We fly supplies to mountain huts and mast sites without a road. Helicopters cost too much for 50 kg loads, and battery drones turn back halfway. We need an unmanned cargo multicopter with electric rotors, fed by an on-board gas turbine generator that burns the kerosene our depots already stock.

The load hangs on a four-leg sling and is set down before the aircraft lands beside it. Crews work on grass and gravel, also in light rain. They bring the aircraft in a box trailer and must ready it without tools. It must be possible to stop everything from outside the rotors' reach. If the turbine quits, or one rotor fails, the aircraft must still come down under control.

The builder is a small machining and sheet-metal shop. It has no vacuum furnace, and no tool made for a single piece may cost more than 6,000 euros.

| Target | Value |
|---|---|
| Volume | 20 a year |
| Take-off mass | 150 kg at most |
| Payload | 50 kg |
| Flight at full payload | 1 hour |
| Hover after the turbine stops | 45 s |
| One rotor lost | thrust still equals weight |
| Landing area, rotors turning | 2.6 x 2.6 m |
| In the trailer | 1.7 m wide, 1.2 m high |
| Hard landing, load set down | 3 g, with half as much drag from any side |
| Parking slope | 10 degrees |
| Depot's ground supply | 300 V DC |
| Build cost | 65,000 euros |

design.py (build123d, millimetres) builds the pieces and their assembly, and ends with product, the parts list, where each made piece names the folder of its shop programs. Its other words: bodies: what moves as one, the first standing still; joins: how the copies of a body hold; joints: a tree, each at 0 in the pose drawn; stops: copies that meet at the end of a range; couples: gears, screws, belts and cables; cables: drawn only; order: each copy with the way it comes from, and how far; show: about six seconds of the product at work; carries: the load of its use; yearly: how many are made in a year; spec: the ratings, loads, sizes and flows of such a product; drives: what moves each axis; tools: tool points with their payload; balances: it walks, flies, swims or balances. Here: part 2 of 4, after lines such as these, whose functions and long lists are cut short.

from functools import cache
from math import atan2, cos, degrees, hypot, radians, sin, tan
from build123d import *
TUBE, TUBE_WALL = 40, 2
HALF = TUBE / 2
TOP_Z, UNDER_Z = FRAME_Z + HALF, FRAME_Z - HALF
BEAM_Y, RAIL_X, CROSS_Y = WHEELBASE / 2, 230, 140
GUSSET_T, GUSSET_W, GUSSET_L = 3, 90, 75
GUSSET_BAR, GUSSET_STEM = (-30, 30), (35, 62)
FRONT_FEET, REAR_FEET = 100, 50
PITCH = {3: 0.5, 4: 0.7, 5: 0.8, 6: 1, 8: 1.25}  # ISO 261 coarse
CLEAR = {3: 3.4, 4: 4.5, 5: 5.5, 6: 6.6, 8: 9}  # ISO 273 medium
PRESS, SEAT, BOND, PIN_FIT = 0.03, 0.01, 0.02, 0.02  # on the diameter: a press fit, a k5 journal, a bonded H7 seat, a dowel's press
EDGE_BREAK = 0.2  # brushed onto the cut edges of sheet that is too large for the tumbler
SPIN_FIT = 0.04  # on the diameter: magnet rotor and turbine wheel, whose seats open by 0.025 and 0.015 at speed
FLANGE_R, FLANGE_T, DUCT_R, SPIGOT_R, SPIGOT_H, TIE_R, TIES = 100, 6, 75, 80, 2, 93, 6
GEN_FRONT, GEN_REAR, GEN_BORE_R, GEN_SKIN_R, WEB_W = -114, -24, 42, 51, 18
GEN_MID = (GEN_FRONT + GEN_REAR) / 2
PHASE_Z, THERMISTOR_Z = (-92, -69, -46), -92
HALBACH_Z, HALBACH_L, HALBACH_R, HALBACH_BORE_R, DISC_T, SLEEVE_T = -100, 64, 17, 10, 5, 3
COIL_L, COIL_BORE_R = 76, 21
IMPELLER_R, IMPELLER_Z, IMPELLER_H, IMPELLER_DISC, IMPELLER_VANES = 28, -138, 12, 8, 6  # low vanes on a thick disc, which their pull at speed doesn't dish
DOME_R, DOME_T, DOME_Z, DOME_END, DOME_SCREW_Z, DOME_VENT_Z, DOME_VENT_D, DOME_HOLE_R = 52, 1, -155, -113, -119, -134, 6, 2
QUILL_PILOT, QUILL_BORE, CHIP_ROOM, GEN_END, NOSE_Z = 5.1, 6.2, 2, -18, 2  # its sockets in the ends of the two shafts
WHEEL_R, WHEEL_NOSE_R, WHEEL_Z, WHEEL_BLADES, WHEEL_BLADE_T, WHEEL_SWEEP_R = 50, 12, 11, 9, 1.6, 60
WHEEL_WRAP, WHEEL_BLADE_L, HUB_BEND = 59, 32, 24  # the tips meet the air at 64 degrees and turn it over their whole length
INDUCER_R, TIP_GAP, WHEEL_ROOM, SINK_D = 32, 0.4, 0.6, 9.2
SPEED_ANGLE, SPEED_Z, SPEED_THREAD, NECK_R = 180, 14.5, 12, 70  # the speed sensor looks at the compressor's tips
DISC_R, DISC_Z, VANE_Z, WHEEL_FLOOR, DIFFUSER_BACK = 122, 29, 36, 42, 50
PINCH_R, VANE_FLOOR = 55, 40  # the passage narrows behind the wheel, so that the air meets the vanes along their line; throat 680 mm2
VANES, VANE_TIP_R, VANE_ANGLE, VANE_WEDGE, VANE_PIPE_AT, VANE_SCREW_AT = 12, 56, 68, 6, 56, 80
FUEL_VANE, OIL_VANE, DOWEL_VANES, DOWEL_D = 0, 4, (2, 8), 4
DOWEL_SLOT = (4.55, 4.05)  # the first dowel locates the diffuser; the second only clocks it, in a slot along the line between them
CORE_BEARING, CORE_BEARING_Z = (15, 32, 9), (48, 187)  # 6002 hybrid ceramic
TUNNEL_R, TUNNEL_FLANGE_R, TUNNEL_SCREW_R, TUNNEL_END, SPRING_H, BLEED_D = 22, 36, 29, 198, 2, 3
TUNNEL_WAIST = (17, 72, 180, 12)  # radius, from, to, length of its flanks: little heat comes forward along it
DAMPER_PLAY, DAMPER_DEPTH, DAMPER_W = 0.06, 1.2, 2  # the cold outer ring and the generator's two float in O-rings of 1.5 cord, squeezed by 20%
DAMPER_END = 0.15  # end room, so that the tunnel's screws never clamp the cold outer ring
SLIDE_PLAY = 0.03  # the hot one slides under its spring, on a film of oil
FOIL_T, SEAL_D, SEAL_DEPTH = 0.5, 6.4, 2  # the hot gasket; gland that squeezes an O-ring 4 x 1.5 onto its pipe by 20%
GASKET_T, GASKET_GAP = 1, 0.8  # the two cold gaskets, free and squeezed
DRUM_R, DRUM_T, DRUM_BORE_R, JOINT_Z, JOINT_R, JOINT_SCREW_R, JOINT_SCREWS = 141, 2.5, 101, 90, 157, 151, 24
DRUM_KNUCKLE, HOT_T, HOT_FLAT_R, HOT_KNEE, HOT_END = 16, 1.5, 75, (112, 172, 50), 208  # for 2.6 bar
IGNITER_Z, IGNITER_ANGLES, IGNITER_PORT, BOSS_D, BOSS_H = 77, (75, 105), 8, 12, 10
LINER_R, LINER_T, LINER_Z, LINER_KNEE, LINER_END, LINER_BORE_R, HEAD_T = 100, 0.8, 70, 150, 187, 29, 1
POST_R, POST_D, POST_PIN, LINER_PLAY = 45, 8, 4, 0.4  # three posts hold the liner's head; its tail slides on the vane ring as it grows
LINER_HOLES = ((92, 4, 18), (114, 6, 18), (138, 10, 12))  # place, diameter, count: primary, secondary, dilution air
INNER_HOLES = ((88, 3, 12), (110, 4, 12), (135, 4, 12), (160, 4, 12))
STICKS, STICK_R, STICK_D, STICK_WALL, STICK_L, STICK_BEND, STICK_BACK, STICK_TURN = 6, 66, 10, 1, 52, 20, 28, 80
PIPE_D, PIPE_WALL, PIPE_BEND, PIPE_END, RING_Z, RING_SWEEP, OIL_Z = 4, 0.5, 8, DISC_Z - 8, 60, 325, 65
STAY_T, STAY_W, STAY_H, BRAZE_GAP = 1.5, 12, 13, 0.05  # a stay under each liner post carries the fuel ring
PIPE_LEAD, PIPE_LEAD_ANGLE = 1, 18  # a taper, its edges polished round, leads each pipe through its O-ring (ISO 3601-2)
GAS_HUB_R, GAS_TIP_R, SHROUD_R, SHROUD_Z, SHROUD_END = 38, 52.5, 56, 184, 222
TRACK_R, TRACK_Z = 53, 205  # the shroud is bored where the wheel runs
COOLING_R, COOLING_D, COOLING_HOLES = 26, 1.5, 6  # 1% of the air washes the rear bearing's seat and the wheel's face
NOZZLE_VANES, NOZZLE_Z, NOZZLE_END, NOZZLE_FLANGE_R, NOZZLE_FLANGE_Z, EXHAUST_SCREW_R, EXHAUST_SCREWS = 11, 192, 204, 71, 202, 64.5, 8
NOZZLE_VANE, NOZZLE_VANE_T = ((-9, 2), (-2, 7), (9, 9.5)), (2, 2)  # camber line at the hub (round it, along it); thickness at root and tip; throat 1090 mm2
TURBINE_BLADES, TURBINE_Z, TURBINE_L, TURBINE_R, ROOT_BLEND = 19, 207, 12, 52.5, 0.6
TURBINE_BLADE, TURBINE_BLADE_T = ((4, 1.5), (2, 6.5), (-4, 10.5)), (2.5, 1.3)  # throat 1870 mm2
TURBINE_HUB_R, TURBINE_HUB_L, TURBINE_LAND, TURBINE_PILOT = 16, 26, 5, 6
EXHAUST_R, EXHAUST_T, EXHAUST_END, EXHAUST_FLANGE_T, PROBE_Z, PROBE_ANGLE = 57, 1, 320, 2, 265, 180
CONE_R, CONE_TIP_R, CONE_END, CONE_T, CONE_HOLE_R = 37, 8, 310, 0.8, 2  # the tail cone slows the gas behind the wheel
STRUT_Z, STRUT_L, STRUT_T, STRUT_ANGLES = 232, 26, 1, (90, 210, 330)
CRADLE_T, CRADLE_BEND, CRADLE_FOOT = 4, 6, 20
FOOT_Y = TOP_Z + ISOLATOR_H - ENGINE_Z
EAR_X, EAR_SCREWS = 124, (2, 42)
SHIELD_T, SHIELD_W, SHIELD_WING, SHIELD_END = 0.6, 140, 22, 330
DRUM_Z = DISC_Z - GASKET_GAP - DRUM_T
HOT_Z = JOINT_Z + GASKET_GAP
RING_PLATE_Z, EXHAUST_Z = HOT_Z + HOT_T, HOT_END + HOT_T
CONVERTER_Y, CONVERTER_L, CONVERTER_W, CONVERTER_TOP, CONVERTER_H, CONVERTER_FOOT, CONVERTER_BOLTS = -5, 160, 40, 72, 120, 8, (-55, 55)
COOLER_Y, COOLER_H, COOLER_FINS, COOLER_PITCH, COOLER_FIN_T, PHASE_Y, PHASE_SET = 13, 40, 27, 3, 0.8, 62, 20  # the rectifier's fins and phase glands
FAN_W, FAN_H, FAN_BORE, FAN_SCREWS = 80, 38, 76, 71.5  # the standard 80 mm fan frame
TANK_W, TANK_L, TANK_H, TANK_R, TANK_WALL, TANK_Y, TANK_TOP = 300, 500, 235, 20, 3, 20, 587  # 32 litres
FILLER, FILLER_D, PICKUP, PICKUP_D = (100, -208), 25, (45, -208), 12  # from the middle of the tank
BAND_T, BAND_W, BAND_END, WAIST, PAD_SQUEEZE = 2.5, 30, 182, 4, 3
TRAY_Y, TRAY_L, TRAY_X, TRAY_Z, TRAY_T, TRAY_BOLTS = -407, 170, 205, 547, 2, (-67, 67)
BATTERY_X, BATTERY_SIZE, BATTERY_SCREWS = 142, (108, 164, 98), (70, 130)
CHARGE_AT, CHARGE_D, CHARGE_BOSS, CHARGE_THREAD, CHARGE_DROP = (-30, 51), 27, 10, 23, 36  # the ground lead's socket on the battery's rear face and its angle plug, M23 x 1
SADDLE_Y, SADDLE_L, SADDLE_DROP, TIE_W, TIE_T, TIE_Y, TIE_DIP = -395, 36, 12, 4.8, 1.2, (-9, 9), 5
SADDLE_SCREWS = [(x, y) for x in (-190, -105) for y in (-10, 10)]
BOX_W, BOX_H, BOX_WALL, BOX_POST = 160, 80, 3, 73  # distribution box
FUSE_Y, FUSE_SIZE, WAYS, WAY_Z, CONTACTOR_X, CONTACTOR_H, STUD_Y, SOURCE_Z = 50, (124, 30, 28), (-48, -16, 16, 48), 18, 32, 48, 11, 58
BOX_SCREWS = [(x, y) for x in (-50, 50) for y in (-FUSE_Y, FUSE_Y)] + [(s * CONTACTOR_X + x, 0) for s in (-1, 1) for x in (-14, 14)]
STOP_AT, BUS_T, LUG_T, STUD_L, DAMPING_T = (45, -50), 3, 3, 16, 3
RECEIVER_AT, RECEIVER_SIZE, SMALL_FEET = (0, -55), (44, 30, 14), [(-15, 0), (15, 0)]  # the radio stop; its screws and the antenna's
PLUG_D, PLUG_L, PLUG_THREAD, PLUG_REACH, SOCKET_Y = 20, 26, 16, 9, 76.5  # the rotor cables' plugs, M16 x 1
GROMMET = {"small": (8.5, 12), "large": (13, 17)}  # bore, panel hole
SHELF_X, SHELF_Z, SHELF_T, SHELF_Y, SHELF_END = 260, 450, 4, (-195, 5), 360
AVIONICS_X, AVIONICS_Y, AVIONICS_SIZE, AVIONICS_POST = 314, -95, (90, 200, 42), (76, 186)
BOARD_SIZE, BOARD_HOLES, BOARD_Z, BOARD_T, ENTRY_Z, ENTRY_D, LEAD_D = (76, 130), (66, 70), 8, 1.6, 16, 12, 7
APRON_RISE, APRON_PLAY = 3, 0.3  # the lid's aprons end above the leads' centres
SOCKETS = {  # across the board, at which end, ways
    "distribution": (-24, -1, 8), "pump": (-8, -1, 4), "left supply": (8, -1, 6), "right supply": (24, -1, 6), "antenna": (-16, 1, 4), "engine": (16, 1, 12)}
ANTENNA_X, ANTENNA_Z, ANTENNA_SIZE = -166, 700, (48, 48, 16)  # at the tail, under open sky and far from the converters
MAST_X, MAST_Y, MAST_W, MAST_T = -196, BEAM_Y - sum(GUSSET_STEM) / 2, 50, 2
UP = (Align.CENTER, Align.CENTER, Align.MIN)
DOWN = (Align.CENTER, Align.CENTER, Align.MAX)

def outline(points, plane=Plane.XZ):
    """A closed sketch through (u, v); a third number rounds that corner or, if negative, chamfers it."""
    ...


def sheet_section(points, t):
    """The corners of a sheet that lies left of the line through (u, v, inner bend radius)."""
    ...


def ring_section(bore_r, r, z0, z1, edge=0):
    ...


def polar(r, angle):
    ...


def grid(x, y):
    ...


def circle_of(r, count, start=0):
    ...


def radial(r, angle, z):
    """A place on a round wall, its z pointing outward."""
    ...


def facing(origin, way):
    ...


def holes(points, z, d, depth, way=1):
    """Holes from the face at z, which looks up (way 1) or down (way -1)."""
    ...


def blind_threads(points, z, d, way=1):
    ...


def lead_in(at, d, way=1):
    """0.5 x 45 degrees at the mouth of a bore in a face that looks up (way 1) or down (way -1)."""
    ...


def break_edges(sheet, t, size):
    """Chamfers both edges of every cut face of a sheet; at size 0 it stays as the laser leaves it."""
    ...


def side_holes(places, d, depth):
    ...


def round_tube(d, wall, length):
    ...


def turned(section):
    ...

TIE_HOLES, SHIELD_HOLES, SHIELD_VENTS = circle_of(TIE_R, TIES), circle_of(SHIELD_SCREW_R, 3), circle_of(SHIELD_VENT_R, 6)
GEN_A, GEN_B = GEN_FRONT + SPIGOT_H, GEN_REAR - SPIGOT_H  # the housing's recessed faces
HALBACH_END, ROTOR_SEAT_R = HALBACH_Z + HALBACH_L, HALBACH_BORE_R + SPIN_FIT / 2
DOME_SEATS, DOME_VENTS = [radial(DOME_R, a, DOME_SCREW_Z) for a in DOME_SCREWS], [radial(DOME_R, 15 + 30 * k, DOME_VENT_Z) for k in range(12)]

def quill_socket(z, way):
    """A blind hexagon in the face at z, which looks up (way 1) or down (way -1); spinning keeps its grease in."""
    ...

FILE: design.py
@cache
def make_halbach_rotor():
    return turned(ring_section(HALBACH_BORE_R, HALBACH_R, HALBACH_Z, HALBACH_END, 0.3))


@cache
def make_coreless_stator():
    return turned(ring_section(COIL_BORE_R, GEN_BORE_R - 0.05, GEN_MID - COIL_L / 2, GEN_MID + COIL_L / 2, 1))


IMPELLER_SECTION = [(4, IMPELLER_Z), (IMPELLER_R, IMPELLER_Z), (IMPELLER_R, IMPELLER_Z + IMPELLER_H), (4, IMPELLER_Z + IMPELLER_H, -0.4)]


@cache
def make_cooling_impeller():
    with BuildPart() as fan:
        revolve(outline(IMPELLER_SECTION), Axis.Z)
        with BuildSketch(Plane.XY.offset(IMPELLER_Z + IMPELLER_DISC)):
            Circle(IMPELLER_R + 1)
            Circle(7, mode=Mode.SUBTRACT)
            with PolarLocations(IMPELLER_R - 5, IMPELLER_VANES):
                SlotOverall(18, 2, mode=Mode.SUBTRACT)
        extrude(amount=IMPELLER_H, mode=Mode.SUBTRACT)
    return fan.part


@cache
def make_dome():
    with BuildPart() as dome:
        with BuildSketch(Plane.XZ):
            for r, mode in ((DOME_R, Mode.ADD), (DOME_R - DOME_T, Mode.SUBTRACT)):
                with Locations((0, DOME_Z)):
                    Circle(r, mode=mode)
                    Rectangle(2 * r, 2 * DOME_R, align=(Align.CENTER, Align.MIN), mode=mode)
            with Locations((DOME_HOLE_R, DOME_END)):  # the hole in the nose centres the blank on the mandrel
                Rectangle(DOME_R, 3 * DOME_R, align=(Align.MIN, Align.MAX), mode=Mode.INTERSECT)
        revolve(axis=Axis.Z)
        side_holes(DOME_SEATS, CLEAR[3], 3)
        side_holes(DOME_VENTS, DOME_VENT_D, 3)
    return dome.part


@cache
def wave_spring(bore, d, height, t):
    """Strip in three waves, as fitted."""
    def cut(angle):
        z = (height - t) * (1 - cos(radians(3 * angle))) / 2
        return outline(ring_section(bore / 2, d / 2 - 0.3, z, z + t)).face().rotate(Axis.Z, angle)
    with BuildPart() as spring:
        for start in (0, 180):
            loft([cut(start + 15 * k) for k in range(13)], ruled=True)
    return spring.part


# ================================================================ turbine
def on_vane(along, vane=0):
    """A point on the middle line of a diffuser vane."""
    v = (Vector(VANE_TIP_R, 0) + Vector(*polar(along, VANE_ANGLE))).rotate(Axis.Z, vane * 360 / VANES)
    return v.X, v.Y


DRUM_HOLES = [on_vane(VANE_SCREW_AT, k) for k in range(VANES)]
PIPE_HOLES, DOWEL_HOLES = [on_vane(VANE_PIPE_AT, k) for k in (FUEL_VANE, OIL_VANE)], [on_vane(VANE_PIPE_AT, k) for k in DOWEL_VANES]
PIPE_R = hypot(*PIPE_HOLES[0])
SLOT_SEAT = Pos(DOWEL_HOLES[1]) * Rot(0, 0, degrees(atan2(DOWEL_HOLES[1][1], DOWEL_HOLES[1][0])))
FUEL_ANGLE, OIL_ANGLE = (degrees(atan2(y, x)) for x, y in PIPE_HOLES)
POST_ANGLES = [OIL_ANGLE + 60 + 120 * k for k in range(3)]
TUNNEL_HOLES, POST_HOLES = circle_of(TUNNEL_SCREW_R, 4, 20), [polar(POST_R, a) for a in POST_ANGLES]
SPEED_SEAT = radial(NECK_R, SPEED_ANGLE, SPEED_Z)
JOINT_HOLES, EXHAUST_HOLES = circle_of(JOINT_SCREW_R, JOINT_SCREWS, 180 / JOINT_SCREWS), circle_of(EXHAUST_SCREW_R, EXHAUST_SCREWS, 180 / EXHAUST_SCREWS)
COLD_Z, WARM_Z = CORE_BEARING_Z
CORE_JOURNAL_R, CORE_RACE_R, CORE_RACE_W = CORE_BEARING[0] / 2 + SEAT / 2, (CORE_BEARING[1] + DAMPER_PLAY) / 2, CORE_BEARING[2]
DAMPER_R, DAMPER_Z, SLIDE_R = CORE_BEARING[1] / 2 + DAMPER_DEPTH, COLD_Z + CORE_RACE_W / 2, (CORE_BEARING[1] + SLIDE_PLAY) / 2
COLD_SHOULDER = COLD_Z + CORE_RACE_W + DAMPER_END
WHEEL_BACK, TURBINE_BACK, TURBINE_BOSS = WHEEL_FLOOR + 3, TURBINE_Z + TURBINE_L, WARM_Z + CORE_RACE_W
TURBINE_MID = TURBINE_Z + TURBINE_L / 2
HUB_FRONT, HUB_BACK = TURBINE_MID - TURBINE_HUB_L / 2, TURBINE_MID + TURBINE_HUB_L / 2
PILOT_R, PILOT_END, WAIST_R, WAIST_Z, WAIST_END, WAIST_FLANK = 6 + SPIN_FIT / 2, TURBINE_BOSS + TURBINE_PILOT, *TUNNEL_WAIST
SHROUD_BEND = WHEEL_R - INDUCER_R
RING_TAIL = (PIPE_R ** 2 - STICK_R ** 2) ** 0.5
RING_START = FUEL_ANGLE + degrees(atan2(RING_TAIL, STICK_R))
STICK_ANGLES = [RING_START + 12 + k * 360 / STICKS for k in range(STICKS)]
STICK_HOLES = [polar(STICK_R, a) for a in STICK_ANGLES]

INLET_SECTION = [
    (DUCT_R, GEN_B + 0.2), (SPIGOT_R - 0.03, GEN_B + 0.2, -0.5), (SPIGOT_R - 0.03, GEN_REAR), (FLANGE_R, GEN_REAR, -0.5), (FLANGE_R, GEN_REAR + 10), (84, GEN_REAR + 10), (84, 0), (NECK_R, 0),
    (NECK_R, DISC_Z), (DISC_R, DISC_Z), (DISC_R, VANE_Z, -0.5), (INDUCER_R, VANE_Z, SHROUD_BEND), (INDUCER_R, 3, 8), (DUCT_R, -8, 18)]
WHEEL_SECTION = [
    (5, WHEEL_Z), (WHEEL_NOSE_R, WHEEL_Z), (WHEEL_NOSE_R, WHEEL_FLOOR, HUB_BEND), (WHEEL_R, WHEEL_FLOOR), (WHEEL_R, WHEEL_BACK), (9.5, WHEEL_BACK), (9.5, COLD_Z), (5, COLD_Z, -0.5)]
WHEEL_ENVELOPE = [
    (0, WHEEL_Z), (INDUCER_R - TIP_GAP, WHEEL_Z), (INDUCER_R - TIP_GAP, VANE_Z + TIP_GAP, SHROUD_BEND + TIP_GAP - 0.1), (WHEEL_R, VANE_Z + TIP_GAP), (WHEEL_R, COLD_Z), (0, COLD_Z)]
DIFFUSER_SECTION = [
    (CORE_BEARING[1] / 2 - 2, WHEEL_BACK + WHEEL_ROOM), (WHEEL_R + WHEEL_ROOM, WHEEL_BACK + WHEEL_ROOM), (WHEEL_R + WHEEL_ROOM, WHEEL_FLOOR), (PINCH_R, VANE_FLOOR), (PINCH_R, VANE_Z),
    (DISC_R, VANE_Z), (DISC_R, DIFFUSER_BACK, -2), (TUNNEL_R, DIFFUSER_BACK, -0.4), (TUNNEL_R, COLD_Z), (CORE_BEARING[1] / 2 - 2, COLD_Z)]
TUNNEL_SECTION = [
    (CORE_RACE_R, COLD_Z + 0.2, -0.5), (TUNNEL_R - 0.015, COLD_Z + 0.2, -0.4), (TUNNEL_R - 0.015, DIFFUSER_BACK), (TUNNEL_FLANGE_R, DIFFUSER_BACK, -0.5), (TUNNEL_FLANGE_R, DIFFUSER_BACK + 8, -0.5),
    (TUNNEL_R - 0.05, DIFFUSER_BACK + 8), (TUNNEL_R - 0.05, WAIST_Z), (WAIST_R, WAIST_Z + WAIST_FLANK), (WAIST_R, WAIST_END - WAIST_FLANK), (TUNNEL_R - 0.05, WAIST_END),
    (TUNNEL_R - 0.05, TUNNEL_END, -1), (SLIDE_R, TUNNEL_END, -0.5), (SLIDE_R, WARM_Z - SPRING_H), (12.5, WARM_Z - SPRING_H), (12.5, COLD_SHOULDER), (CORE_RACE_R, COLD_SHOULDER)]
CORE_SHAFT_SECTION = [  # M10 x 1 left-hand at both ends; each wheel is centred at its slim front end, which hardly grows at speed
    (0, NOSE_Z), (5, NOSE_Z, -0.7), (5, WHEEL_Z), (4.3, WHEEL_Z), (4.3, WHEEL_Z + 2), (5 + SEAT, WHEEL_Z + 2, -0.3), (5 + SEAT, COLD_Z + 0.5),
    (CORE_JOURNAL_R, COLD_Z + 0.5, -0.5), (CORE_JOURNAL_R, COLD_Z + CORE_RACE_W), (10, COLD_Z + CORE_RACE_W), (10, WARM_Z), (CORE_JOURNAL_R, WARM_Z), (CORE_JOURNAL_R, TURBINE_BOSS - 0.5, -0.5),
    (PILOT_R, TURBINE_BOSS - 0.5), (PILOT_R, PILOT_END), (6 - SEAT, PILOT_END), (6 - SEAT, HUB_BACK - 2, -0.5), (4.3, HUB_BACK - 2), (4.3, HUB_BACK), (5, HUB_BACK),
    (5, HUB_BACK + 7, -0.7), (0, HUB_BACK + 7)]


@cache
def make_inlet_casing():
    with BuildPart() as casing:
        revolve(outline(INLET_SECTION), Axis.Z)
        holes(TIE_HOLES, GEN_REAR, 6, 10, -1)
        holes(DRUM_HOLES, VANE_Z, CLEAR[4], VANE_Z - DISC_Z)
        holes(DOWEL_HOLES, VANE_Z, DOWEL_D - PIN_FIT, VANE_Z - DISC_Z)
        holes(PIPE_HOLES, VANE_Z, PIPE_D + 0.2, VANE_Z - DISC_Z)
        holes(PIPE_HOLES, VANE_Z, SEAL_D, SEAL_DEPTH)
        side_holes([SPEED_SEAT], 8, SPEED_THREAD)
        side_holes([SPEED_SEAT], 8 - PITCH[8], NECK_R - INDUCER_R + 2)
    return casing.part


def wheel_blade_cut(z):
    """A backswept blade at this level, turned further ahead toward the nose."""
    ahead = 1 - (z - WHEEL_Z) / WHEEL_BLADE_L
    with BuildSketch(Plane.XY.offset(z).rotated((0, 0, WHEEL_WRAP * ahead ** 2))) as cut:
        with BuildLine():
            arcs = [CenterArc((WHEEL_NOSE_R, -WHEEL_SWEEP_R), WHEEL_SWEEP_R + s * WHEEL_BLADE_T / 2, 91, -44) for s in (-1, 1)]
            for end in (0, 1):
                Line(arcs[0] @ end, arcs[1] @ end)
        make_face()
    return cut.sketch


@cache
def make_compressor_wheel():
    """A turbocharger's wheel, in one piece."""
    with BuildPart() as vane:
        loft([wheel_blade_cut(WHEEL_Z - 1 + k * (WHEEL_BLADE_L + 1) / 8) for k in range(9)])
    with BuildPart() as wheel:
        revolve(outline(WHEEL_SECTION), Axis.Z)
        with PolarLocations(0, WHEEL_BLADES):
            add(vane.part)
        revolve(outline(WHEEL_ENVELOPE), Axis.Z, mode=Mode.INTERSECT)
    return wheel.part


@cache
def make_diffuser():
    tip = Vector(VANE_TIP_R, 0) - Vector(*polar(5, VANE_ANGLE))
    wedge = outline([(tip.X, tip.Y, 0.6), *[tuple(tip + Vector(*polar(DISC_R, VANE_ANGLE + s * VANE_WEDGE)))[:2] for s in (-1, 1)]], Plane.XY)
    with BuildPart() as diffuser:
        revolve(outline(DIFFUSER_SECTION), Axis.Z)
        with BuildSketch(Plane.XY.offset(VANE_Z)):
            Circle(DISC_R + 1)
            with PolarLocations(0, VANES):
                add(wedge, mode=Mode.SUBTRACT)
        extrude(amount=VANE_FLOOR - VANE_Z, mode=Mode.SUBTRACT)
        for points, d in ((DRUM_HOLES, 4), (DOWEL_HOLES[:1], DOWEL_D + PIN_FIT), (PIPE_HOLES, PIPE_D + 0.2)):
            holes(points, DIFFUSER_BACK, d, DIFFUSER_BACK - VANE_Z)
        with BuildSketch(Plane.XY.offset(VANE_Z)):
            with Locations(SLOT_SEAT):
                RectangleRounded(*DOWEL_SLOT, DOWEL_D / 2)
        extrude(amount=DIFFUSER_BACK - VANE_Z, mode=Mode.SUBTRACT)
        with Locations(Plane.XY.offset(WHEEL_BACK + WHEEL_ROOM)):
            with Locations(*TUNNEL_HOLES, *POST_HOLES):
                Cylinder(CLEAR[4] / 2, 6, align=UP, mode=Mode.SUBTRACT)
                Cone(SINK_D / 2, 2, SINK_D / 2 - 2, align=UP, mode=Mode.SUBTRACT)  # ISO 10642 M4
    return diffuser.part


@cache
def make_bearing_tunnel():
    """Of a steel that grows with heat as the bearings and the shaft do."""
    with BuildPart() as tunnel:
        revolve(outline(TUNNEL_SECTION), Axis.Z)
        with Locations((0, 0, DAMPER_Z)):
            Cylinder(DAMPER_R, DAMPER_W, mode=Mode.SUBTRACT)
        holes(TUNNEL_HOLES, DIFFUSER_BACK, 4, 8, -1)
        side_holes([radial(TUNNEL_R, OIL_ANGLE, OIL_Z)], PIPE_D + 0.1, 11)
        side_holes([radial(TUNNEL_R, OIL_ANGLE + 180, OIL_Z)], BLEED_D, 11)  # casing air carries the oil out through both bearings
    return tunnel.part


@cache
def make_turbine_shaft():
    with BuildPart() as shaft:
        revolve(outline(CORE_SHAFT_SECTION), Axis.Z)
        quill_socket(NOSE_Z, -1)
        lead_in((0, 0, NOSE_Z), QUILL_BORE - 1, -1)
    return shaft.part


BLADE_SPAN = (GAS_HUB_R - 2, TURBINE_R + 2)


def camber(rows, z, r):
    """The camber line at this radius: it widens with the pitch."""
    return [(round_it * r / GAS_HUB_R, z + along) for round_it, along in rows]


def blade_row(rows, thickness, z, count):
    """Cambered blades with round edges, from within the hub to past the tips."""
    with BuildPart() as one:
        for r, t in zip(BLADE_SPAN, thickness):
            with BuildSketch(Plane.YZ.offset(r)):
                SlotArc(Edge.make_three_point_arc(*camber(rows, z, r)), t)
        loft(ruled=True)
    return [one.part.rotate(Axis.Z, k * 360 / count) for k in range(count)]


def root_edges(part, radii, z0, z1):
    """Where the blades meet hub and shroud."""
    return [e for e in part.edges() for r in radii if all(abs(hypot(p.X, p.Y) - r) < 0.01 and z0 + 0.1 < p.Z < z1 - 0.1 for p in (e @ 0, e @ 0.5, e @ 1))]


TURBINE_SECTION = [
    (6, TURBINE_BOSS, -0.5), (9.5, TURBINE_BOSS), (9.5, HUB_FRONT, 2), (TURBINE_HUB_R, HUB_FRONT), (TURBINE_HUB_R, HUB_FRONT + TURBINE_LAND, ROOT_BLEND), (GAS_HUB_R, TURBINE_Z),
    (GAS_HUB_R, TURBINE_BACK), (TURBINE_HUB_R, HUB_BACK - TURBINE_LAND, ROOT_BLEND), (TURBINE_HUB_R, HUB_BACK), (6, HUB_BACK)]
NOZZLE_WEB_Z, NOZZLE_SKIRT_R, NOZZLE_MOUTH_R = TUNNEL_END - 4, GAS_HUB_R - 3, LINER_BORE_R + LINER_T + LINER_PLAY
NOZZLE_HUB_SECTION = [
    (NOZZLE_MOUTH_R, SHROUD_Z + 2, -1), (NOZZLE_MOUTH_R + 3, SHROUD_Z + 2), (GAS_HUB_R, NOZZLE_Z - 1), (GAS_HUB_R, NOZZLE_END), (NOZZLE_SKIRT_R, NOZZLE_END), (NOZZLE_SKIRT_R, TUNNEL_END, ROOT_BLEND),
    (TUNNEL_R, TUNNEL_END), (TUNNEL_R, NOZZLE_WEB_Z), (NOZZLE_MOUTH_R, NOZZLE_WEB_Z, ROOT_BLEND)]
SHROUD_SECTION = [
    (GAS_TIP_R, SHROUD_Z), (SHROUD_R, SHROUD_Z, -1), (SHROUD_R, NOZZLE_FLANGE_Z, ROOT_BLEND), (NOZZLE_FLANGE_R, NOZZLE_FLANGE_Z), (NOZZLE_FLANGE_R, HOT_END - FOIL_T),
    (SHROUD_R, HOT_END - FOIL_T), (SHROUD_R, SHROUD_END), (TRACK_R, SHROUD_END), (TRACK_R, TRACK_Z + 0.5), (GAS_TIP_R, TRACK_Z)]
COOLING_POINTS = circle_of(COOLING_R, COOLING_HOLES)


@cache
def make_turbine_wheel():
    """As sold for small jet engines. At speed the roots carry 400 MPa and the disc 430; 713C yields at 700 up to 760 C. The hub's rear land is ground to balance the spool."""
    with BuildPart() as wheel:
        revolve(outline(TURBINE_SECTION), Axis.Z)
        add(blade_row(TURBINE_BLADE, TURBINE_BLADE_T, TURBINE_Z, TURBINE_BLADES))
        Cylinder(TURBINE_R, EXHAUST_END, align=UP, mode=Mode.INTERSECT)
        fillet(root_edges(wheel, [GAS_HUB_R], TURBINE_Z, TURBINE_BACK), ROOT_BLEND)
    return wheel.part


@cache
def make_guide_vane_ring():
    """Heat-resisting steel, for gas at 830 C."""
    with BuildPart() as ring:
        revolve(outline(NOZZLE_HUB_SECTION), Axis.Z)
        revolve(outline(SHROUD_SECTION), Axis.Z)
        add(blade_row(NOZZLE_VANE, NOZZLE_VANE_T, NOZZLE_Z, NOZZLE_VANES))
        fillet(root_edges(ring, [GAS_HUB_R, GAS_TIP_R], NOZZLE_Z, NOZZLE_END), ROOT_BLEND)
        holes(EXHAUST_HOLES, HOT_END, 4, HOT_END - NOZZLE_FLANGE_Z)
        holes(COOLING_POINTS, TUNNEL_END, COOLING_D, TUNNEL_END - NOZZLE_WEB_Z)
    return ring.part


DRUM_LINE = [(DRUM_BORE_R, DRUM_Z), (DRUM_R + DRUM_T, DRUM_Z, DRUM_KNUCKLE), (DRUM_R + DRUM_T, JOINT_Z - DRUM_T, DRUM_T), (JOINT_R, JOINT_Z - DRUM_T)]
HOT_LINE = [(SHROUD_R + 0.5, HOT_END), (HOT_FLAT_R, HOT_END, 6), HOT_KNEE, (DRUM_R - 2, HOT_Z, 2), (JOINT_R, HOT_Z)]
LINER_LINE = [(SHROUD_R + LINER_PLAY, LINER_END), (SHROUD_R + 14, LINER_END, 6), (LINER_R - LINER_T, LINER_KNEE, 15), (LINER_R - LINER_T, LINER_Z)]
IGNITERS = [radial(DRUM_R + DRUM_T, a, IGNITER_Z) for a in IGNITER_ANGLES]
PROBE = radial(EXHAUST_R + EXHAUST_T, PROBE_ANGLE, PROBE_Z)
BOSS_SECTION = [(4, -2), (BOSS_D / 2 - 0.05, -2, -0.3), (BOSS_D / 2 - 0.05, 0), (7.5, 0), (7.5, BOSS_H, -0.5), (4, BOSS_H)]  # M8


@cache
def make_drum():
    with BuildPart() as drum:
        revolve(outline(sheet_section(DRUM_LINE, DRUM_T)), Axis.Z)
        break_edges(drum, DRUM_T, EDGE_BREAK)
        holes(DRUM_HOLES, DISC_Z, CLEAR[4], 2 * DRUM_T)
        holes(JOINT_HOLES, JOINT_Z, CLEAR[4], DRUM_T)
        side_holes(IGNITERS, BOSS_D, 4)
    return drum.part


@cache
def make_hot_case():
    with BuildPart() as case:
        revolve(outline(sheet_section(HOT_LINE, HOT_T)), Axis.Z)
        holes(JOINT_HOLES, RING_PLATE_Z, CLEAR[4], HOT_T)
        holes(EXHAUST_HOLES, EXHAUST_Z, CLEAR[4], HOT_T)
    return case.part


@cache
def make_outer_liner():
    """Heat-resisting steel, like the inner liner, their head and the vaporisers."""
    with BuildPart() as liner:
        revolve(outline(sheet_section(LINER_LINE, LINER_T)), Axis.Z)
        for z, d, count in LINER_HOLES:
            side_holes([radial(LINER_R, (k + 0.5) * 360 / count, z) for k in range(count)], d, 3)
        side_holes([radial(LINER_R, a, IGNITER_Z) for a in IGNITER_ANGLES], IGNITER_PORT, 3)
    return liner.part


INNER_END = TUNNEL_END - 8


@cache
def make_inner_liner():
    with BuildPart() as liner:
        revolve(outline(ring_section(LINER_BORE_R, LINER_BORE_R + LINER_T, LINER_Z, INNER_END)), Axis.Z)
        for z, d, count in INNER_HOLES:
            side_holes([radial(LINER_BORE_R + 1, (k + 0.5) * 360 / count, z) for k in range(count)], d, 3)
    return liner.part


def flat_ring(bore_r, r, t, points, d):
    with BuildPart() as ring:
        with BuildSketch():
            Circle(r)
            Circle(bore_r, mode=Mode.SUBTRACT)
            with Locations(*points):
                Circle(d / 2, mode=Mode.SUBTRACT)
        extrude(amount=t)
    return ring.part


@cache
def make_liner_head():
    with BuildPart() as head:
        add(flat_ring(LINER_BORE_R - 1, LINER_R + 1, HEAD_T, STICK_HOLES, STICK_D + 0.2))
        holes(POST_HOLES, HEAD_T, POST_PIN + 0.1, HEAD_T)
    return head.part


POST_H = LINER_Z - HEAD_T - DIFFUSER_BACK - STAY_T
POST_SECTION = [(0, 0), (POST_D / 2, 0), (POST_D / 2, POST_H), (POST_PIN / 2, POST_H), (POST_PIN / 2, POST_H + HEAD_T + 1, -0.3), (0, POST_H + HEAD_T + 1)]


@cache
def make_liner_post():
    with BuildPart() as post:
        revolve(outline(POST_SECTION), Axis.Z)
        blind_threads([(0, 0)], 0, 4, -1)
    return post.part


@cache
def make_vaporiser():
    """A hook that turns the vapour back toward the liner's head, where it burns."""
    with BuildPart() as stick:
        with BuildLine(Plane.XZ) as path:
            Line((0, 0), (0, STICK_L))
            CenterArc((STICK_BEND, STICK_L), STICK_BEND, 180, -180)
            Line((2 * STICK_BEND, STICK_L), (2 * STICK_BEND, STICK_L - STICK_BACK))
        with BuildSketch():
            Circle(STICK_D / 2)
            Circle(STICK_D / 2 - STICK_WALL, mode=Mode.SUBTRACT)
        sweep(path=path.wire())
    return stick.part


@cache
def make_drum_gasket():
    return flat_ring(DRUM_BORE_R + 2, DISC_R, GASKET_T, DRUM_HOLES, CLEAR[4])


@cache
def make_joint_gasket():
    return flat_ring(DRUM_R + 3, JOINT_R, GASKET_T, JOINT_HOLES, CLEAR[4])


@cache
def make_nozzle_gasket():
    """Laid in high-temperature jointing paste."""
    return flat_ring(SHROUD_R + 1, NOZZLE_FLANGE_R, FOIL_T, EXHAUST_HOLES, CLEAR[4])


@cache
def make_exhaust_flange():
    return flat_ring(EXHAUST_R + EXHAUST_T + 0.1, NOZZLE_FLANGE_R + 1, EXHAUST_FLANGE_T, EXHAUST_HOLES, CLEAR[4])


@cache
def make_exhaust_duct():
    with BuildPart() as duct:
        revolve(outline(ring_section(EXHAUST_R, EXHAUST_R + EXHAUST_T, EXHAUST_Z + 0.5, EXHAUST_END)), Axis.Z)
        side_holes([PROBE], BOSS_D, 4)
    return duct.part


CONE_LINE = [(CONE_HOLE_R, CONE_END), (CONE_TIP_R, CONE_END, 4), (CONE_R - CONE_T, SHROUD_END)]
CONE_SECTION = sheet_section(CONE_LINE, CONE_T)


@cache
def make_tail_cone():
    return turned(CONE_SECTION)


@cache
def make_cone_strut():
    """Lies flat: its x runs out from the shaft, its y aft."""
    (r0, z0, _), (r1, z1, _) = CONE_SECTION[3:5]
    on_cone = [(r0 + (r1 - r0) * (z - z0) / (z1 - z0) + 0.05, z) for z in (STRUT_Z + STRUT_L, STRUT_Z)]
    with BuildPart() as strut:
        extrude(outline([*on_cone, (EXHAUST_R - 0.05, STRUT_Z), (EXHAUST_R - 0.05, STRUT_Z + STRUT_L)], Plane.XY), STRUT_T, dir=(0, 0, 1))
    return strut.part


@cache
def make_weld_boss():
    return turned(BOSS_SECTION)


PIPE_TAPER = [(PIPE_D / 2 - PIPE_LEAD * tan(radians(PIPE_LEAD_ANGLE)), PIPE_END), (PIPE_D / 2, PIPE_END + PIPE_LEAD)]


def pipe(corners, hoop=0):
    """4 x 0.5 tube from its tapered end through a bend at the middle corner, and on round the fuel ring."""
    with BuildPart() as piece:
        with BuildLine() as path:
            FilletPolyline(*corners, radius=PIPE_BEND)
            if hoop:
                CenterArc((0, 0, RING_Z), STICK_R, RING_START, hoop)
        with BuildSketch(Plane(corners[0], z_dir=(0, 0, 1))):
            Circle(PIPE_D / 2)
            Circle(PIPE_D / 2 - PIPE_WALL, mode=Mode.SUBTRACT)
        sweep(path=path.wire())
        end = piece.faces().sort_by(Axis.Z)[0]
        chamfer(end.outer_wire().edges(), PIPE_D / 2 - PIPE_TAPER[0][0], PIPE_LEAD, reference=end)
    return piece.part


FUEL_CORNERS = [(*PIPE_HOLES[0], PIPE_END), (*PIPE_HOLES[0], RING_Z), (*polar(STICK_R, RING_START), RING_Z)]
OIL_CORNERS = [(*PIPE_HOLES[1], PIPE_END), (*PIPE_HOLES[1], OIL_Z), (*polar(TUNNEL_R - 7, OIL_ANGLE), OIL_Z)]
NEEDLE_D, NEEDLE_L = 1, 20
STAY_R = STICK_R + PIPE_D / 2 + BRAZE_GAP + STAY_T
STAY_LINE = [(POST_R - STAY_W / 2, 0), (STAY_R, 0, STAY_T), (STAY_R, STAY_H)]

@cache
def make_fuel_ring():
    with BuildPart() as ring:
        add(pipe(FUEL_CORNERS, RING_SWEEP))
        holes(STICK_HOLES, RING_Z + PIPE_D / 2, NEEDLE_D + 0.05, PIPE_D / 2)
    return ring.part


@cache
def make_ring_stay():
    """An angle brazed to the fuel ring's rim; a liner post clamps its foot on the diffuser."""
    with BuildPart() as stay:
        extrude(outline(sheet_section(STAY_LINE, STAY_T)), STAY_W / 2, both=True)
        holes([(POST_R, 0)], STAY_T, CLEAR[4], STAY_T)
    return stay.part


@cache
def make_oil_pipe():
    return pipe(OIL_CORNERS)


@cache
def make_needle():
    return round_tube(NEEDLE_D, 0.25, NEEDLE_L)


@cache
def make_elbow():
    """Compression elbow from the 4 mm pipe, which enters from +z, to a 6 mm hose along +y."""
    with BuildPart() as elbow:
        with Locations((0, 0, -10)):
            Cylinder(5, 18, align=UP)
        with Locations(facing((0, 0, -5), (0, 1, 0))):
            Cylinder(4.5, 20, align=UP)
        Cylinder(PIPE_D / 2, 8, align=UP, mode=Mode.SUBTRACT)
    return elbow.part


@cache
def sensor_plug(stem_r, reach):
    """A stem that reaches in from an M8 seat, under a hexagon and a terminal."""
    with BuildPart() as plug:
        revolve(outline([(0, -reach), (stem_r, -reach, -0.5), (stem_r, -10), (4, -10), (4, 0), (4, 16), (2, 16), (2, 26), (0, 26)]), Axis.Z)
        with BuildSketch():
            RegularPolygon(5, 6, major_radius=False)
        extrude(amount=6)
    return plug.part


FRONT_CRADLE_LINE = [(-CROSS_Y - CRADLE_FOOT, FOOT_Y), (GEN_FRONT, FOOT_Y, CRADLE_BEND), (GEN_FRONT, FLANGE_R + 10)]
REAR_CRADLE_LINE = [(RING_PLATE_Z, JOINT_R + 10), (RING_PLATE_Z, FOOT_Y, CRADLE_BEND), (CROSS_Y + CRADLE_FOOT, FOOT_Y)]
SHIELD_LINE = [(-SHIELD_W / 2 - SHIELD_WING, SHIELD_WING), (-SHIELD_W / 2, 0, 1), (SHIELD_W / 2, 0, 1), (SHIELD_W / 2 + SHIELD_WING, SHIELD_WING)]
ALONG_SHAFT = Plane((0, 0, 0), x_dir=(0, 0, 1), z_dir=(-1, 0, 0))
EAR_HOLES = [(s * EAR_X, y) for s in (-1, 1) for y in EAR_SCREWS]


@cache
def make_front_cradle():
    """A portal of two posts under a ring; its ears carry the fuel valves and the harness block."""
    side = FRONT_FEET + CRADLE_FOOT
    with BuildPart() as cradle:
        extrude(outline(sheet_section(FRONT_CRADLE_LINE, CRADLE_T), ALONG_SHAFT), JOINT_R, both=True)
        post = [(side, FOOT_Y - 1), (side, FOOT_Y + 30), (FLANGE_R + 5, -12, 6), (EAR_X + 14, -12, 6), (EAR_X + 14, 54, 6)]
        with BuildSketch():
            add(outline(post + [(-p[0], *p[1:]) for p in post[::-1]], Plane.XY))
            Circle(FLANGE_R)
            Circle(SPIGOT_R + 0.2, mode=Mode.SUBTRACT)
            with Locations((0, FOOT_Y + 52)):
                RectangleRounded(2 * side - 70, 48, 12, mode=Mode.SUBTRACT)
        extrude(amount=-JOINT_R - CRADLE_FOOT, mode=Mode.INTERSECT)
        holes(TIE_HOLES, GEN_FRONT, CLEAR[6], CRADLE_T)
        holes(EAR_HOLES, GEN_FRONT, CLEAR[4], CRADLE_T)
        side_holes([facing((s * FRONT_FEET, FOOT_Y, -CROSS_Y), (0, -1, 0)) for s in (-1, 1)], CLEAR[8], CRADLE_T)
    return cradle.part


@cache
def make_rear_cradle(edge=EDGE_BREAK):
    """The tapped backing ring of the casing joint, with a foot."""
    with BuildPart() as cradle:
        extrude(outline(sheet_section(REAR_CRADLE_LINE, CRADLE_T), ALONG_SHAFT), JOINT_R + 1, both=True)
        with BuildSketch():
            Circle(JOINT_R)
            with Locations((0, FOOT_Y)):
                Rectangle(2 * (REAR_FEET + CRADLE_FOOT), JOINT_R)
            Circle(DRUM_R + 2, mode=Mode.SUBTRACT)
        extrude(amount=JOINT_R + CRADLE_FOOT, mode=Mode.INTERSECT)
        break_edges(cradle, CRADLE_T, edge)
        holes(JOINT_HOLES, RING_PLATE_Z, 4, CRADLE_T, -1)
        side_holes([facing((s * REAR_FEET, FOOT_Y, CROSS_Y), (0, -1, 0)) for s in (-1, 1)], CLEAR[8], CRADLE_T)
    return cradle.part


@cache
def make_heat_shield(edge=EDGE_BREAK):
    with BuildPart() as shield:
        extrude(outline(sheet_section(SHIELD_LINE, SHIELD_T), Plane.XZ.offset(CRADLE_FOOT)), SHIELD_END - CROSS_Y + CRADLE_FOOT, dir=(0, 1, 0))
        fillet([e for e in shield.edges() if e.length < 2 * SHIELD_T and e.center().Z > SHIELD_WING], 12)
        break_edges(shield, SHIELD_T, edge)
        holes([(s * REAR_FEET, 0) for s in (-1, 1)], SHIELD_T, CLEAR[8], SHIELD_T)
    return shield.part


@cache
def ear_block(height):
    """Stands behind an ear of the front cradle, on two M4."""
    with BuildPart() as block:
        with BuildSketch():
            with Locations((0, sum(EAR_SCREWS) / 2)):
                RectangleRounded(34, 64, 4)
        extrude(amount=height)
        holes([(0, y) for y in EAR_SCREWS], 0, 4, 10, -1)
    return block.part


@cache
def make_valve_block():
    with BuildPart() as block:
        add(ear_block(30))
        with Locations(*[(0, y, 30) for y in (6, 38)]):
            Cylinder(12, 26, align=UP)
    return block.part


# ================================================================ equipment
CONVERTER_FACE, FAN_HOLES = CONVERTER_FOOT + CONVERTER_W, grid(FAN_SCREWS, FAN_SCREWS)
COOLER_TOP, COOLER_HOLES = CONVERTER_FACE + COOLER_H, [(x, COOLER_Y + y) for x, y in FAN_HOLES]


def converter(glands, grooved=True):
    """A sealed aluminium case on two feet: x along the rail, y up, z away from it."""
    with BuildPart() as case:
        with Locations((0, CONVERTER_TOP - CONVERTER_H / 2, CONVERTER_FOOT)):
            Box(CONVERTER_L, CONVERTER_H, CONVERTER_W, align=UP)
        chamfer(case.edges().filter_by(Axis.X), 2)
        if grooved:
            with Locations((0, -HALF, CONVERTER_FACE)):
                with GridLocations(0, 8, 1, 4):
                    Box(CONVERTER_L - 20, 4, 4, align=DOWN, mode=Mode.SUBTRACT)
        with Locations(*[(x, 0) for x in CONVERTER_BOLTS]):
            Box(30, TUBE - 4, CONVERTER_FOOT, align=UP)
        with Locations(*[facing((end * CONVERTER_L / 2, y, CONVERTER_FOOT + CONVERTER_W / 2), (end, 0, 0)) for end, y in glands]):
            Cylinder(8, 12, align=UP)
    return case.part


def power_unit(front, glands, grooved=True):
    with BuildPart() as case:
        add(converter([(front, y) for y in glands] + [(-front, 50)], grooved))
        holes([(x, 0) for x in CONVERTER_BOLTS], 0, 6, 15, -1)
    return case.part


@cache
def make_rectifier():
    """The fan blows through the cowl into 0.35 m2 of fins, open at both ends: 13 W/K, or 44 K for a loss of 570 W."""
    with BuildPart() as case:
        add(power_unit(-1, (58,), grooved=False))
        with BuildSketch(Plane.XY.offset(CONVERTER_FACE)):
            with Locations((0, COOLER_Y)):
                with GridLocations(0, COOLER_PITCH, 1, COOLER_FINS):
                    Rectangle(CONVERTER_L, COOLER_FIN_T)
            with Locations(*COOLER_HOLES):
                Rectangle(8, 8)
        extrude(amount=COOLER_H - 1)
        with BuildSketch(Plane.XY.offset(COOLER_TOP - 1)):
            with Locations((0, COOLER_Y)):
                Rectangle(CONVERTER_L, FAN_W)
                Circle(FAN_BORE / 2, mode=Mode.SUBTRACT)
        extrude(amount=1)
        holes(COOLER_HOLES, COOLER_TOP, 4, 10)
        with Locations(*[(z + PHASE_SET - CONVERTER_Y, PHASE_Y, CONVERTER_FACE) for z in PHASE_Z]):
            Cylinder(8, 12, align=UP)
    return case.part


@cache
def make_fan():
    """Frame, hub and finger guard; its blades are left out"""
    with BuildPart() as fan:
        with BuildSketch():
            RectangleRounded(FAN_W, FAN_W, 4)
            Circle(FAN_BORE / 2, mode=Mode.SUBTRACT)
            Circle(FAN_W / 5)
        extrude(amount=FAN_H)
        with BuildSketch(Plane.XY.offset(FAN_H)):
            for r in (31, 24):
                Circle(r + 0.8)
                Circle(r - 0.8, mode=Mode.SUBTRACT)
            with PolarLocations(0, 2, 45, 180):
                Rectangle(FAN_W, 2)
        extrude(amount=-2)
        holes(FAN_HOLES, FAN_H, CLEAR[4], FAN_H)
    return fan.part


@cache
def make_battery_converter():
    return power_unit(1, (58, 39))


@cache
def make_supply():
    with BuildPart() as case:
        add(converter([(-1, 50), (1, 50)]))
        holes([(x, 0) for x in CONVERTER_BOLTS], 0, CLEAR[6], CONVERTER_FACE, -1)
    return case.part


def tank_body(inset=0):
    """Two waists stiffen the walls and seat the bands."""
    with BuildPart() as body:
        Box(TANK_W - 2 * inset, TANK_L - 2 * inset, TANK_H - 2 * inset)
        fillet(body.edges(), TANK_R - inset)
        floor = BAND_W / 2 + 1 + 0.4 * inset
        for y in (-CROSS_Y - TANK_Y, CROSS_Y - TANK_Y):
            with Locations((0, y, 0)):
                Box(2 * TANK_W, 2 * (floor + WAIST), 2 * TANK_H, mode=Mode.SUBTRACT)
            for along, depth in ((-floor - WAIST, inset), (-floor, inset + WAIST), (floor, inset + WAIST), (floor + WAIST, inset)):
                with BuildSketch(Plane.XZ.offset(-y - along)):
                    RectangleRounded(TANK_W - 2 * depth, TANK_H - 2 * depth, TANK_R - depth)
            loft(ruled=True)
    return body.part


@cache
def make_tank():
    with BuildPart() as tank:
        add(tank_body())
        add(tank_body(TANK_WALL), mode=Mode.SUBTRACT)
        holes([FILLER], TANK_H / 2, FILLER_D, 2 * TANK_WALL)
        holes([PICKUP], TANK_H / 2, PICKUP_D, 2 * TANK_WALL)
    return tank.part


@cache
def make_filler():
    return turned([(0, 24), (20, 24, 3), (20, 10), (15, 10), (15, 3), (20, 3), (20, 0), (FILLER_D / 2, 0), (FILLER_D / 2, -6), (10, -6), (10, 20), (0, 20)])


@cache
def make_pickup():
    end = 10 - TANK_H
    return turned([(2, 20), (3, 20), (3, 6), (11, 6, 1), (11, 0), (PICKUP_D / 2, 0), (PICKUP_D / 2, -6), (3, -6), (3, end + 25), (5.5, end + 25), (5.5, end), (2, end)])


BAND_Z = UNDER_Z - GUSSET_T
BAND_X, BAND_FLOOR, BAND_R = TANK_W / 2 - WAIST, TANK_TOP - TANK_H + WAIST, TANK_R - WAIST
PAD_T = UNDER_Z - TANK_TOP + WAIST + PAD_SQUEEZE
BAND_LINE = [(BAND_END, BAND_Z), (BAND_X, BAND_Z, 3), (BAND_X, BAND_FLOOR, BAND_R), (-BAND_X, BAND_FLOOR, BAND_R), (-BAND_X, BAND_Z, 3), (-BAND_END, BAND_Z)]
TRAY_LINE = [(RAIL_X + HALF, UNDER_Z), (TRAY_X - TRAY_T, UNDER_Z, 3), (TRAY_X - TRAY_T, TRAY_Z, 3), (TRAY_T - TRAY_X, TRAY_Z, 3), (TRAY_T - TRAY_X, UNDER_Z, 3), (-RAIL_X - HALF, UNDER_Z)]
SHELF_LINE = [(SHELF_END, SHELF_Z), (SHELF_X, SHELF_Z, SHELF_T), (SHELF_X, BAND_Z, SHELF_T), (RAIL_X - HALF + 2, BAND_Z)]
MAST_FOOT = TOP_Z + GUSSET_T + MAST_T
MAST_LINE = [(ANTENNA_X + ANTENNA_SIZE[0] / 2, ANTENNA_Z), (MAST_X, ANTENNA_Z, 3), (MAST_X, MAST_FOOT, 3), (-RAIL_X - 15, MAST_FOOT)]
BATTERY_HOLES = [(BATTERY_X + x, y) for x, y in grid(*BATTERY_SCREWS)]
CHARGE_SOCKET = Plane((CHARGE_AT[0], BATTERY_SIZE[1] / 2 + CHARGE_BOSS, CHARGE_AT[1]), x_dir=(0, 0, -1), z_dir=(0, 1, 0)).location
AVIONICS_HOLES = [(AVIONICS_X + x, AVIONICS_Y + y) for x, y in grid(*AVIONICS_POST)]


@cache
def make_tank_band():
    with BuildPart() as band:
        extrude(outline(sheet_section(BAND_LINE, BAND_T)), BAND_W / 2, both=True)
        holes([(s * (RAIL_X - GUSSET_STEM[1]), 0) for s in (-1, 1)], BAND_Z, CLEAR[6], BAND_T)
    return band.part


@cache
def make_tank_pad():
    """Foam between cross member and tank, which the bands pull up into it."""
    with BuildPart() as pad:
        with BuildSketch():
            RectangleRounded(2 * REAR_FEET - 24, BAND_W, 4)
        extrude(amount=PAD_T)
    return pad.part


@cache
def make_tray(edge=EDGE_BREAK):
    with BuildPart() as tray:
        extrude(outline(sheet_section(TRAY_LINE, TRAY_T)), TRAY_L / 2, both=True)
        break_edges(tray, TRAY_T, edge)
        holes([(s * RAIL_X, y) for s in (-1, 1) for y in TRAY_BOLTS], UNDER_Z, CLEAR[6], TRAY_T)
        holes(BATTERY_HOLES, TRAY_Z, CLEAR[5], TRAY_T)
        holes(BOX_SCREWS, TRAY_Z, CLEAR[4], TRAY_T)
        holes([(x, SADDLE_Y - TRAY_Y + y) for x, y in SADDLE_SCREWS], TRAY_Z, CLEAR[3], TRAY_T)
    return tray.part


@cache
def make_shelf():
    with BuildPart() as shelf:
        extrude(outline(sheet_section(SHELF_LINE, SHELF_T)), -SHELF_Y[0], both=True)
        neck = GUSSET_W / 2 - CROSS_Y
        side = [(SHELF_Y[0], UNDER_Z), (neck, UNDER_Z), (neck, UNDER_Z - 50, 10), (SHELF_Y[1], SHELF_Z + 25, 10), (SHELF_Y[1], SHELF_Z - 5), (SHELF_Y[0], SHELF_Z - 5)]
        extrude(outline(side, Plane.YZ), SHELF_END, dir=(1, 0, 0), mode=Mode.INTERSECT)
        holes([(RAIL_X, y - CROSS_Y) for y in GUSSET_BAR], BAND_Z, CLEAR[6], SHELF_T)
        holes(AVIONICS_HOLES, SHELF_Z, CLEAR[3], SHELF_T)
    return shelf.part


@cache
def make_antenna_mast():
    with BuildPart() as mast:
        extrude(outline(sheet_section(MAST_LINE, MAST_T)), MAST_W / 2, both=True)
        holes([(-RAIL_X, BEAM_Y - y - MAST_Y) for y in GUSSET_STEM], MAST_FOOT, CLEAR[6], MAST_T)
        holes([(ANTENNA_X + x, y) for x, y in SMALL_FEET], ANTENNA_Z, CLEAR[3], MAST_T)
    return mast.part


def potted_block(size, radius, points, d):
    with BuildPart() as block:
        with BuildSketch():
            RectangleRounded(size[0], size[1], radius)
        extrude(amount=size[2])
        fillet(block.faces().sort_by(Axis.Z)[-1].edges(), radius / 2)
        if points:
            holes(points, 0, d, 2.5 * d, -1)
    return block.part


@cache
def make_battery():
    with BuildPart() as battery:
        add(potted_block(BATTERY_SIZE, 8, grid(*BATTERY_SCREWS), 5))
        with Locations((0, -40, BATTERY_SIZE[2])):  # service plug
            Box(44, 26, 10, align=UP)
        with Locations(CHARGE_SOCKET):
            Cylinder(CHARGE_D / 2, CHARGE_BOSS, align=DOWN)
        side_holes([CHARGE_SOCKET], CHARGE_THREAD, CHARGE_BOSS)
    return battery.part


@cache
def make_charging_plug():
    """Comes off with the ground lead before flight; the lead leaves along +x. The contacts are left out"""
    with BuildPart() as plug:
        revolve(outline([(0, -PLUG_REACH), (CHARGE_THREAD / 2, -PLUG_REACH, -0.5), (CHARGE_THREAD / 2, 0), (CHARGE_D / 2, 0), (CHARGE_D / 2, PLUG_L, 3), (0, PLUG_L)]), Axis.Z)
        with Locations(facing((0, 0, PLUG_L / 2), (1, 0, 0))):
            Cylinder(9, CHARGE_DROP, align=UP)
    return plug.part


@cache
def make_antenna():
    return potted_block(ANTENNA_SIZE, 10, SMALL_FEET, 3)


@cache
def make_stop_receiver():
    return potted_block(RECEIVER_SIZE, 4, SMALL_FEET, 3)


@cache
def make_flight_controller():
    return potted_block((46, 70, 14), 4, [], 0)


@cache
def make_damping_pad():
    with BuildPart() as pad:
        with BuildSketch():
            RectangleRounded(40, 60, 4)
        extrude(amount=DAMPING_T)
    return pad.part


WAY_SOCKETS = [facing((x, SOCKET_Y - FUSE_Y, WAY_Z - BOX_WALL), (0, 1, 0)) for x in WAYS]


@cache
def make_fuse_block():
    """Its four sockets end just inside the wall of the box."""
    with BuildPart() as block:
        add(potted_block(FUSE_SIZE, 2, [(-50, 0), (50, 0)], 4))
        with Locations(*[facing((x, 0, FUSE_SIZE[2] - 2), (0, 1, 0)) for x in WAYS]):
            Cylinder(5, FUSE_SIZE[1] - 6)
        with Locations(*WAY_SOCKETS):
            Cylinder(PLUG_D / 2, SOCKET_Y - FUSE_Y - FUSE_SIZE[1] / 2, align=DOWN)
        side_holes(WAY_SOCKETS, PLUG_THREAD, PLUG_REACH + 1)
    return block.part


@cache
def make_rotor_plug():
    """Its coupling screw turns on the keyed body; the contacts are left out"""
    return turned([(0, -PLUG_REACH), (PLUG_THREAD / 2, -PLUG_REACH, -0.5), (PLUG_THREAD / 2, 0), (PLUG_D / 2, 0), (PLUG_D / 2, PLUG_L - 8, -1), (6, PLUG_L - 6), (6, PLUG_L), (0, PLUG_L)])


@cache
def make_contactor():
    with BuildPart() as contactor:
        Cylinder(22, CONTACTOR_H, align=UP)
        with Locations(*[(0, s * STUD_Y, CONTACTOR_H) for s in (-1, 1)]):
            Cylinder(3, STUD_L, align=UP)
        holes([(-14, 0), (14, 0)], 0, 4, 10, -1)
    return contactor.part


@cache
def make_cable_lug():
    """16 mm2, for an M6 stud."""
    with BuildPart() as lug:
        with BuildSketch():
            with Locations((0, 3)):
                SlotOverall(20, 14, rotation=90)
        extrude(amount=LUG_T)
        with Locations(facing((0, 10, 6), (0, 1, 0))):
            Cylinder(5, 12, align=UP)
        holes([(0, 0)], LUG_T, 6.4, LUG_T)
    return lug.part


@cache
def make_bus_bar():
    with BuildPart() as bar:
        with BuildSketch():
            RectangleRounded(2 * CONTACTOR_X + 20, 18, 3)
        extrude(amount=BUS_T)
        holes([(-CONTACTOR_X, 0), (CONTACTOR_X, 0)], BUS_T, CLEAR[6], BUS_T)
    return bar.part


@cache
def make_stop_button():
    """For a 22 mm panel hole, IEC 60947-5-1."""
    return turned([(0, -32), (11, -32, -1), (11, 0), (15, 0), (15, 6), (9, 6), (9, 14), (17, 14), (17, 22, 6), (0, 22)])


def case_shell(size, posts):
    with BuildPart() as case:
        with BuildSketch():
            RectangleRounded(size[0], size[1], 7)
        extrude(amount=size[2])
        with BuildSketch(Plane.XY.offset(BOX_WALL)) as room:
            Rectangle(size[0] - 2 * BOX_WALL, size[1] - 2 * BOX_WALL)
            with Locations(*posts):
                Rectangle(10, 10, mode=Mode.SUBTRACT)
            fillet(room.vertices(), 3)
        extrude(amount=size[2], mode=Mode.SUBTRACT)
        holes(posts, size[2], 2.3, 13)
    return case.part


def case_lid(size, posts):
    with BuildPart() as lid:
        with BuildSketch():
            RectangleRounded(size[0], size[1], 7)
        extrude(amount=BOX_WALL)
        chamfer(lid.faces().sort_by(Axis.Z)[-1].edges(), 1)
        holes(posts, BOX_WALL, CLEAR[3], BOX_WALL)
    return lid.part


BOX_SIZE, BOX_POSTS, AVIONICS_POSTS = (BOX_W, BOX_W, BOX_H), grid(2 * BOX_POST, 2 * BOX_POST), grid(*AVIONICS_POST)
WAY_PORTS, CONTROL_ENTRY = [facing((x, s * BOX_W / 2, WAY_Z), (0, s, 0)) for s in (-1, 1) for x in WAYS], facing((0, BOX_W / 2, SOURCE_Z - 14), (0, 1, 0))
SOURCE_ENTRIES = [facing((s * CONTACTOR_X, BOX_W / 2, SOURCE_Z), (0, 1, 0)) for s in (-1, 1)]
AVIONICS_ENTRIES = [facing((x, end * AVIONICS_SIZE[1] / 2, ENTRY_Z), (0, end, 0)) for x, end, _ in SOCKETS.values()]
ENTRY_WALLS = [(x, end * (AVIONICS_SIZE[1] - BOX_WALL) / 2) for x, end, _ in SOCKETS.values()]
ENTRY_NOTCHES = [(end * (AVIONICS_SIZE[1] - BOX_WALL) / 2, 2 * max(x for x, at, _ in SOCKETS.values() if at == end) + ENTRY_D) for end in (-1, 1)]  # which wall, how wide
RECEIVER_HOLES = [(RECEIVER_AT[0] + x, RECEIVER_AT[1] + y) for x, y in SMALL_FEET]


@cache
def make_distribution_box():
    with BuildPart() as box:
        add(case_shell(BOX_SIZE, BOX_POSTS))
        holes(BOX_SCREWS, BOX_WALL, CLEAR[4], BOX_WALL)
        side_holes(WAY_PORTS, PLUG_D + 1, BOX_WALL)
        side_holes([CONTROL_ENTRY], GROMMET["small"][1], BOX_WALL)
        side_holes(SOURCE_ENTRIES, GROMMET["large"][1], BOX_WALL)
    return box.part


@cache
def make_distribution_lid():
    with BuildPart() as lid:
        add(case_lid(BOX_SIZE, BOX_POSTS))
        holes([STOP_AT], BOX_WALL, 22.3, BOX_WALL)
        holes(RECEIVER_HOLES, BOX_WALL, CLEAR[3], BOX_WALL)
    return lid.part


@cache
def make_avionics_box():
    """Each lead is laid into its seat from above, with its plug and grommet on."""
    with BuildPart() as box:
        add(case_shell(AVIONICS_SIZE, AVIONICS_POSTS))
        with Locations(*grid(*BOARD_HOLES)):
            Cylinder(3.6, BOARD_Z, align=UP)
        holes(grid(*BOARD_HOLES), BOARD_Z, 2.3, BOARD_Z - 1)
        holes(AVIONICS_POSTS, 0, 2.3, 13, -1)
        side_holes(AVIONICS_ENTRIES, ENTRY_D, BOX_WALL)
        with Locations(*[(x, y, ENTRY_Z) for x, y in ENTRY_WALLS]):
            Box(ENTRY_D, BOX_WALL, APRON_RISE, align=UP, mode=Mode.SUBTRACT)
        for y, width in ENTRY_NOTCHES:
            with Locations((0, y, ENTRY_Z + APRON_RISE - APRON_PLAY)):
                Box(width, BOX_WALL, AVIONICS_SIZE[2], align=UP, mode=Mode.SUBTRACT)
    return box.part


@cache
def make_avionics_lid():
    """Its two aprons shut the notches and hold the grommets down."""
    with BuildPart() as lid:
        add(case_lid(AVIONICS_SIZE, AVIONICS_POSTS))
        for y, width in ENTRY_NOTCHES:
            with Locations((0, y)):
                Box(width - 2 * APRON_PLAY, BOX_WALL, AVIONICS_SIZE[2] - ENTRY_Z - APRON_RISE, align=DOWN)
        side_holes([Pos(0, 0, -AVIONICS_SIZE[2]) * entry for entry in AVIONICS_ENTRIES], ENTRY_D, BOX_WALL)
    return lid.part
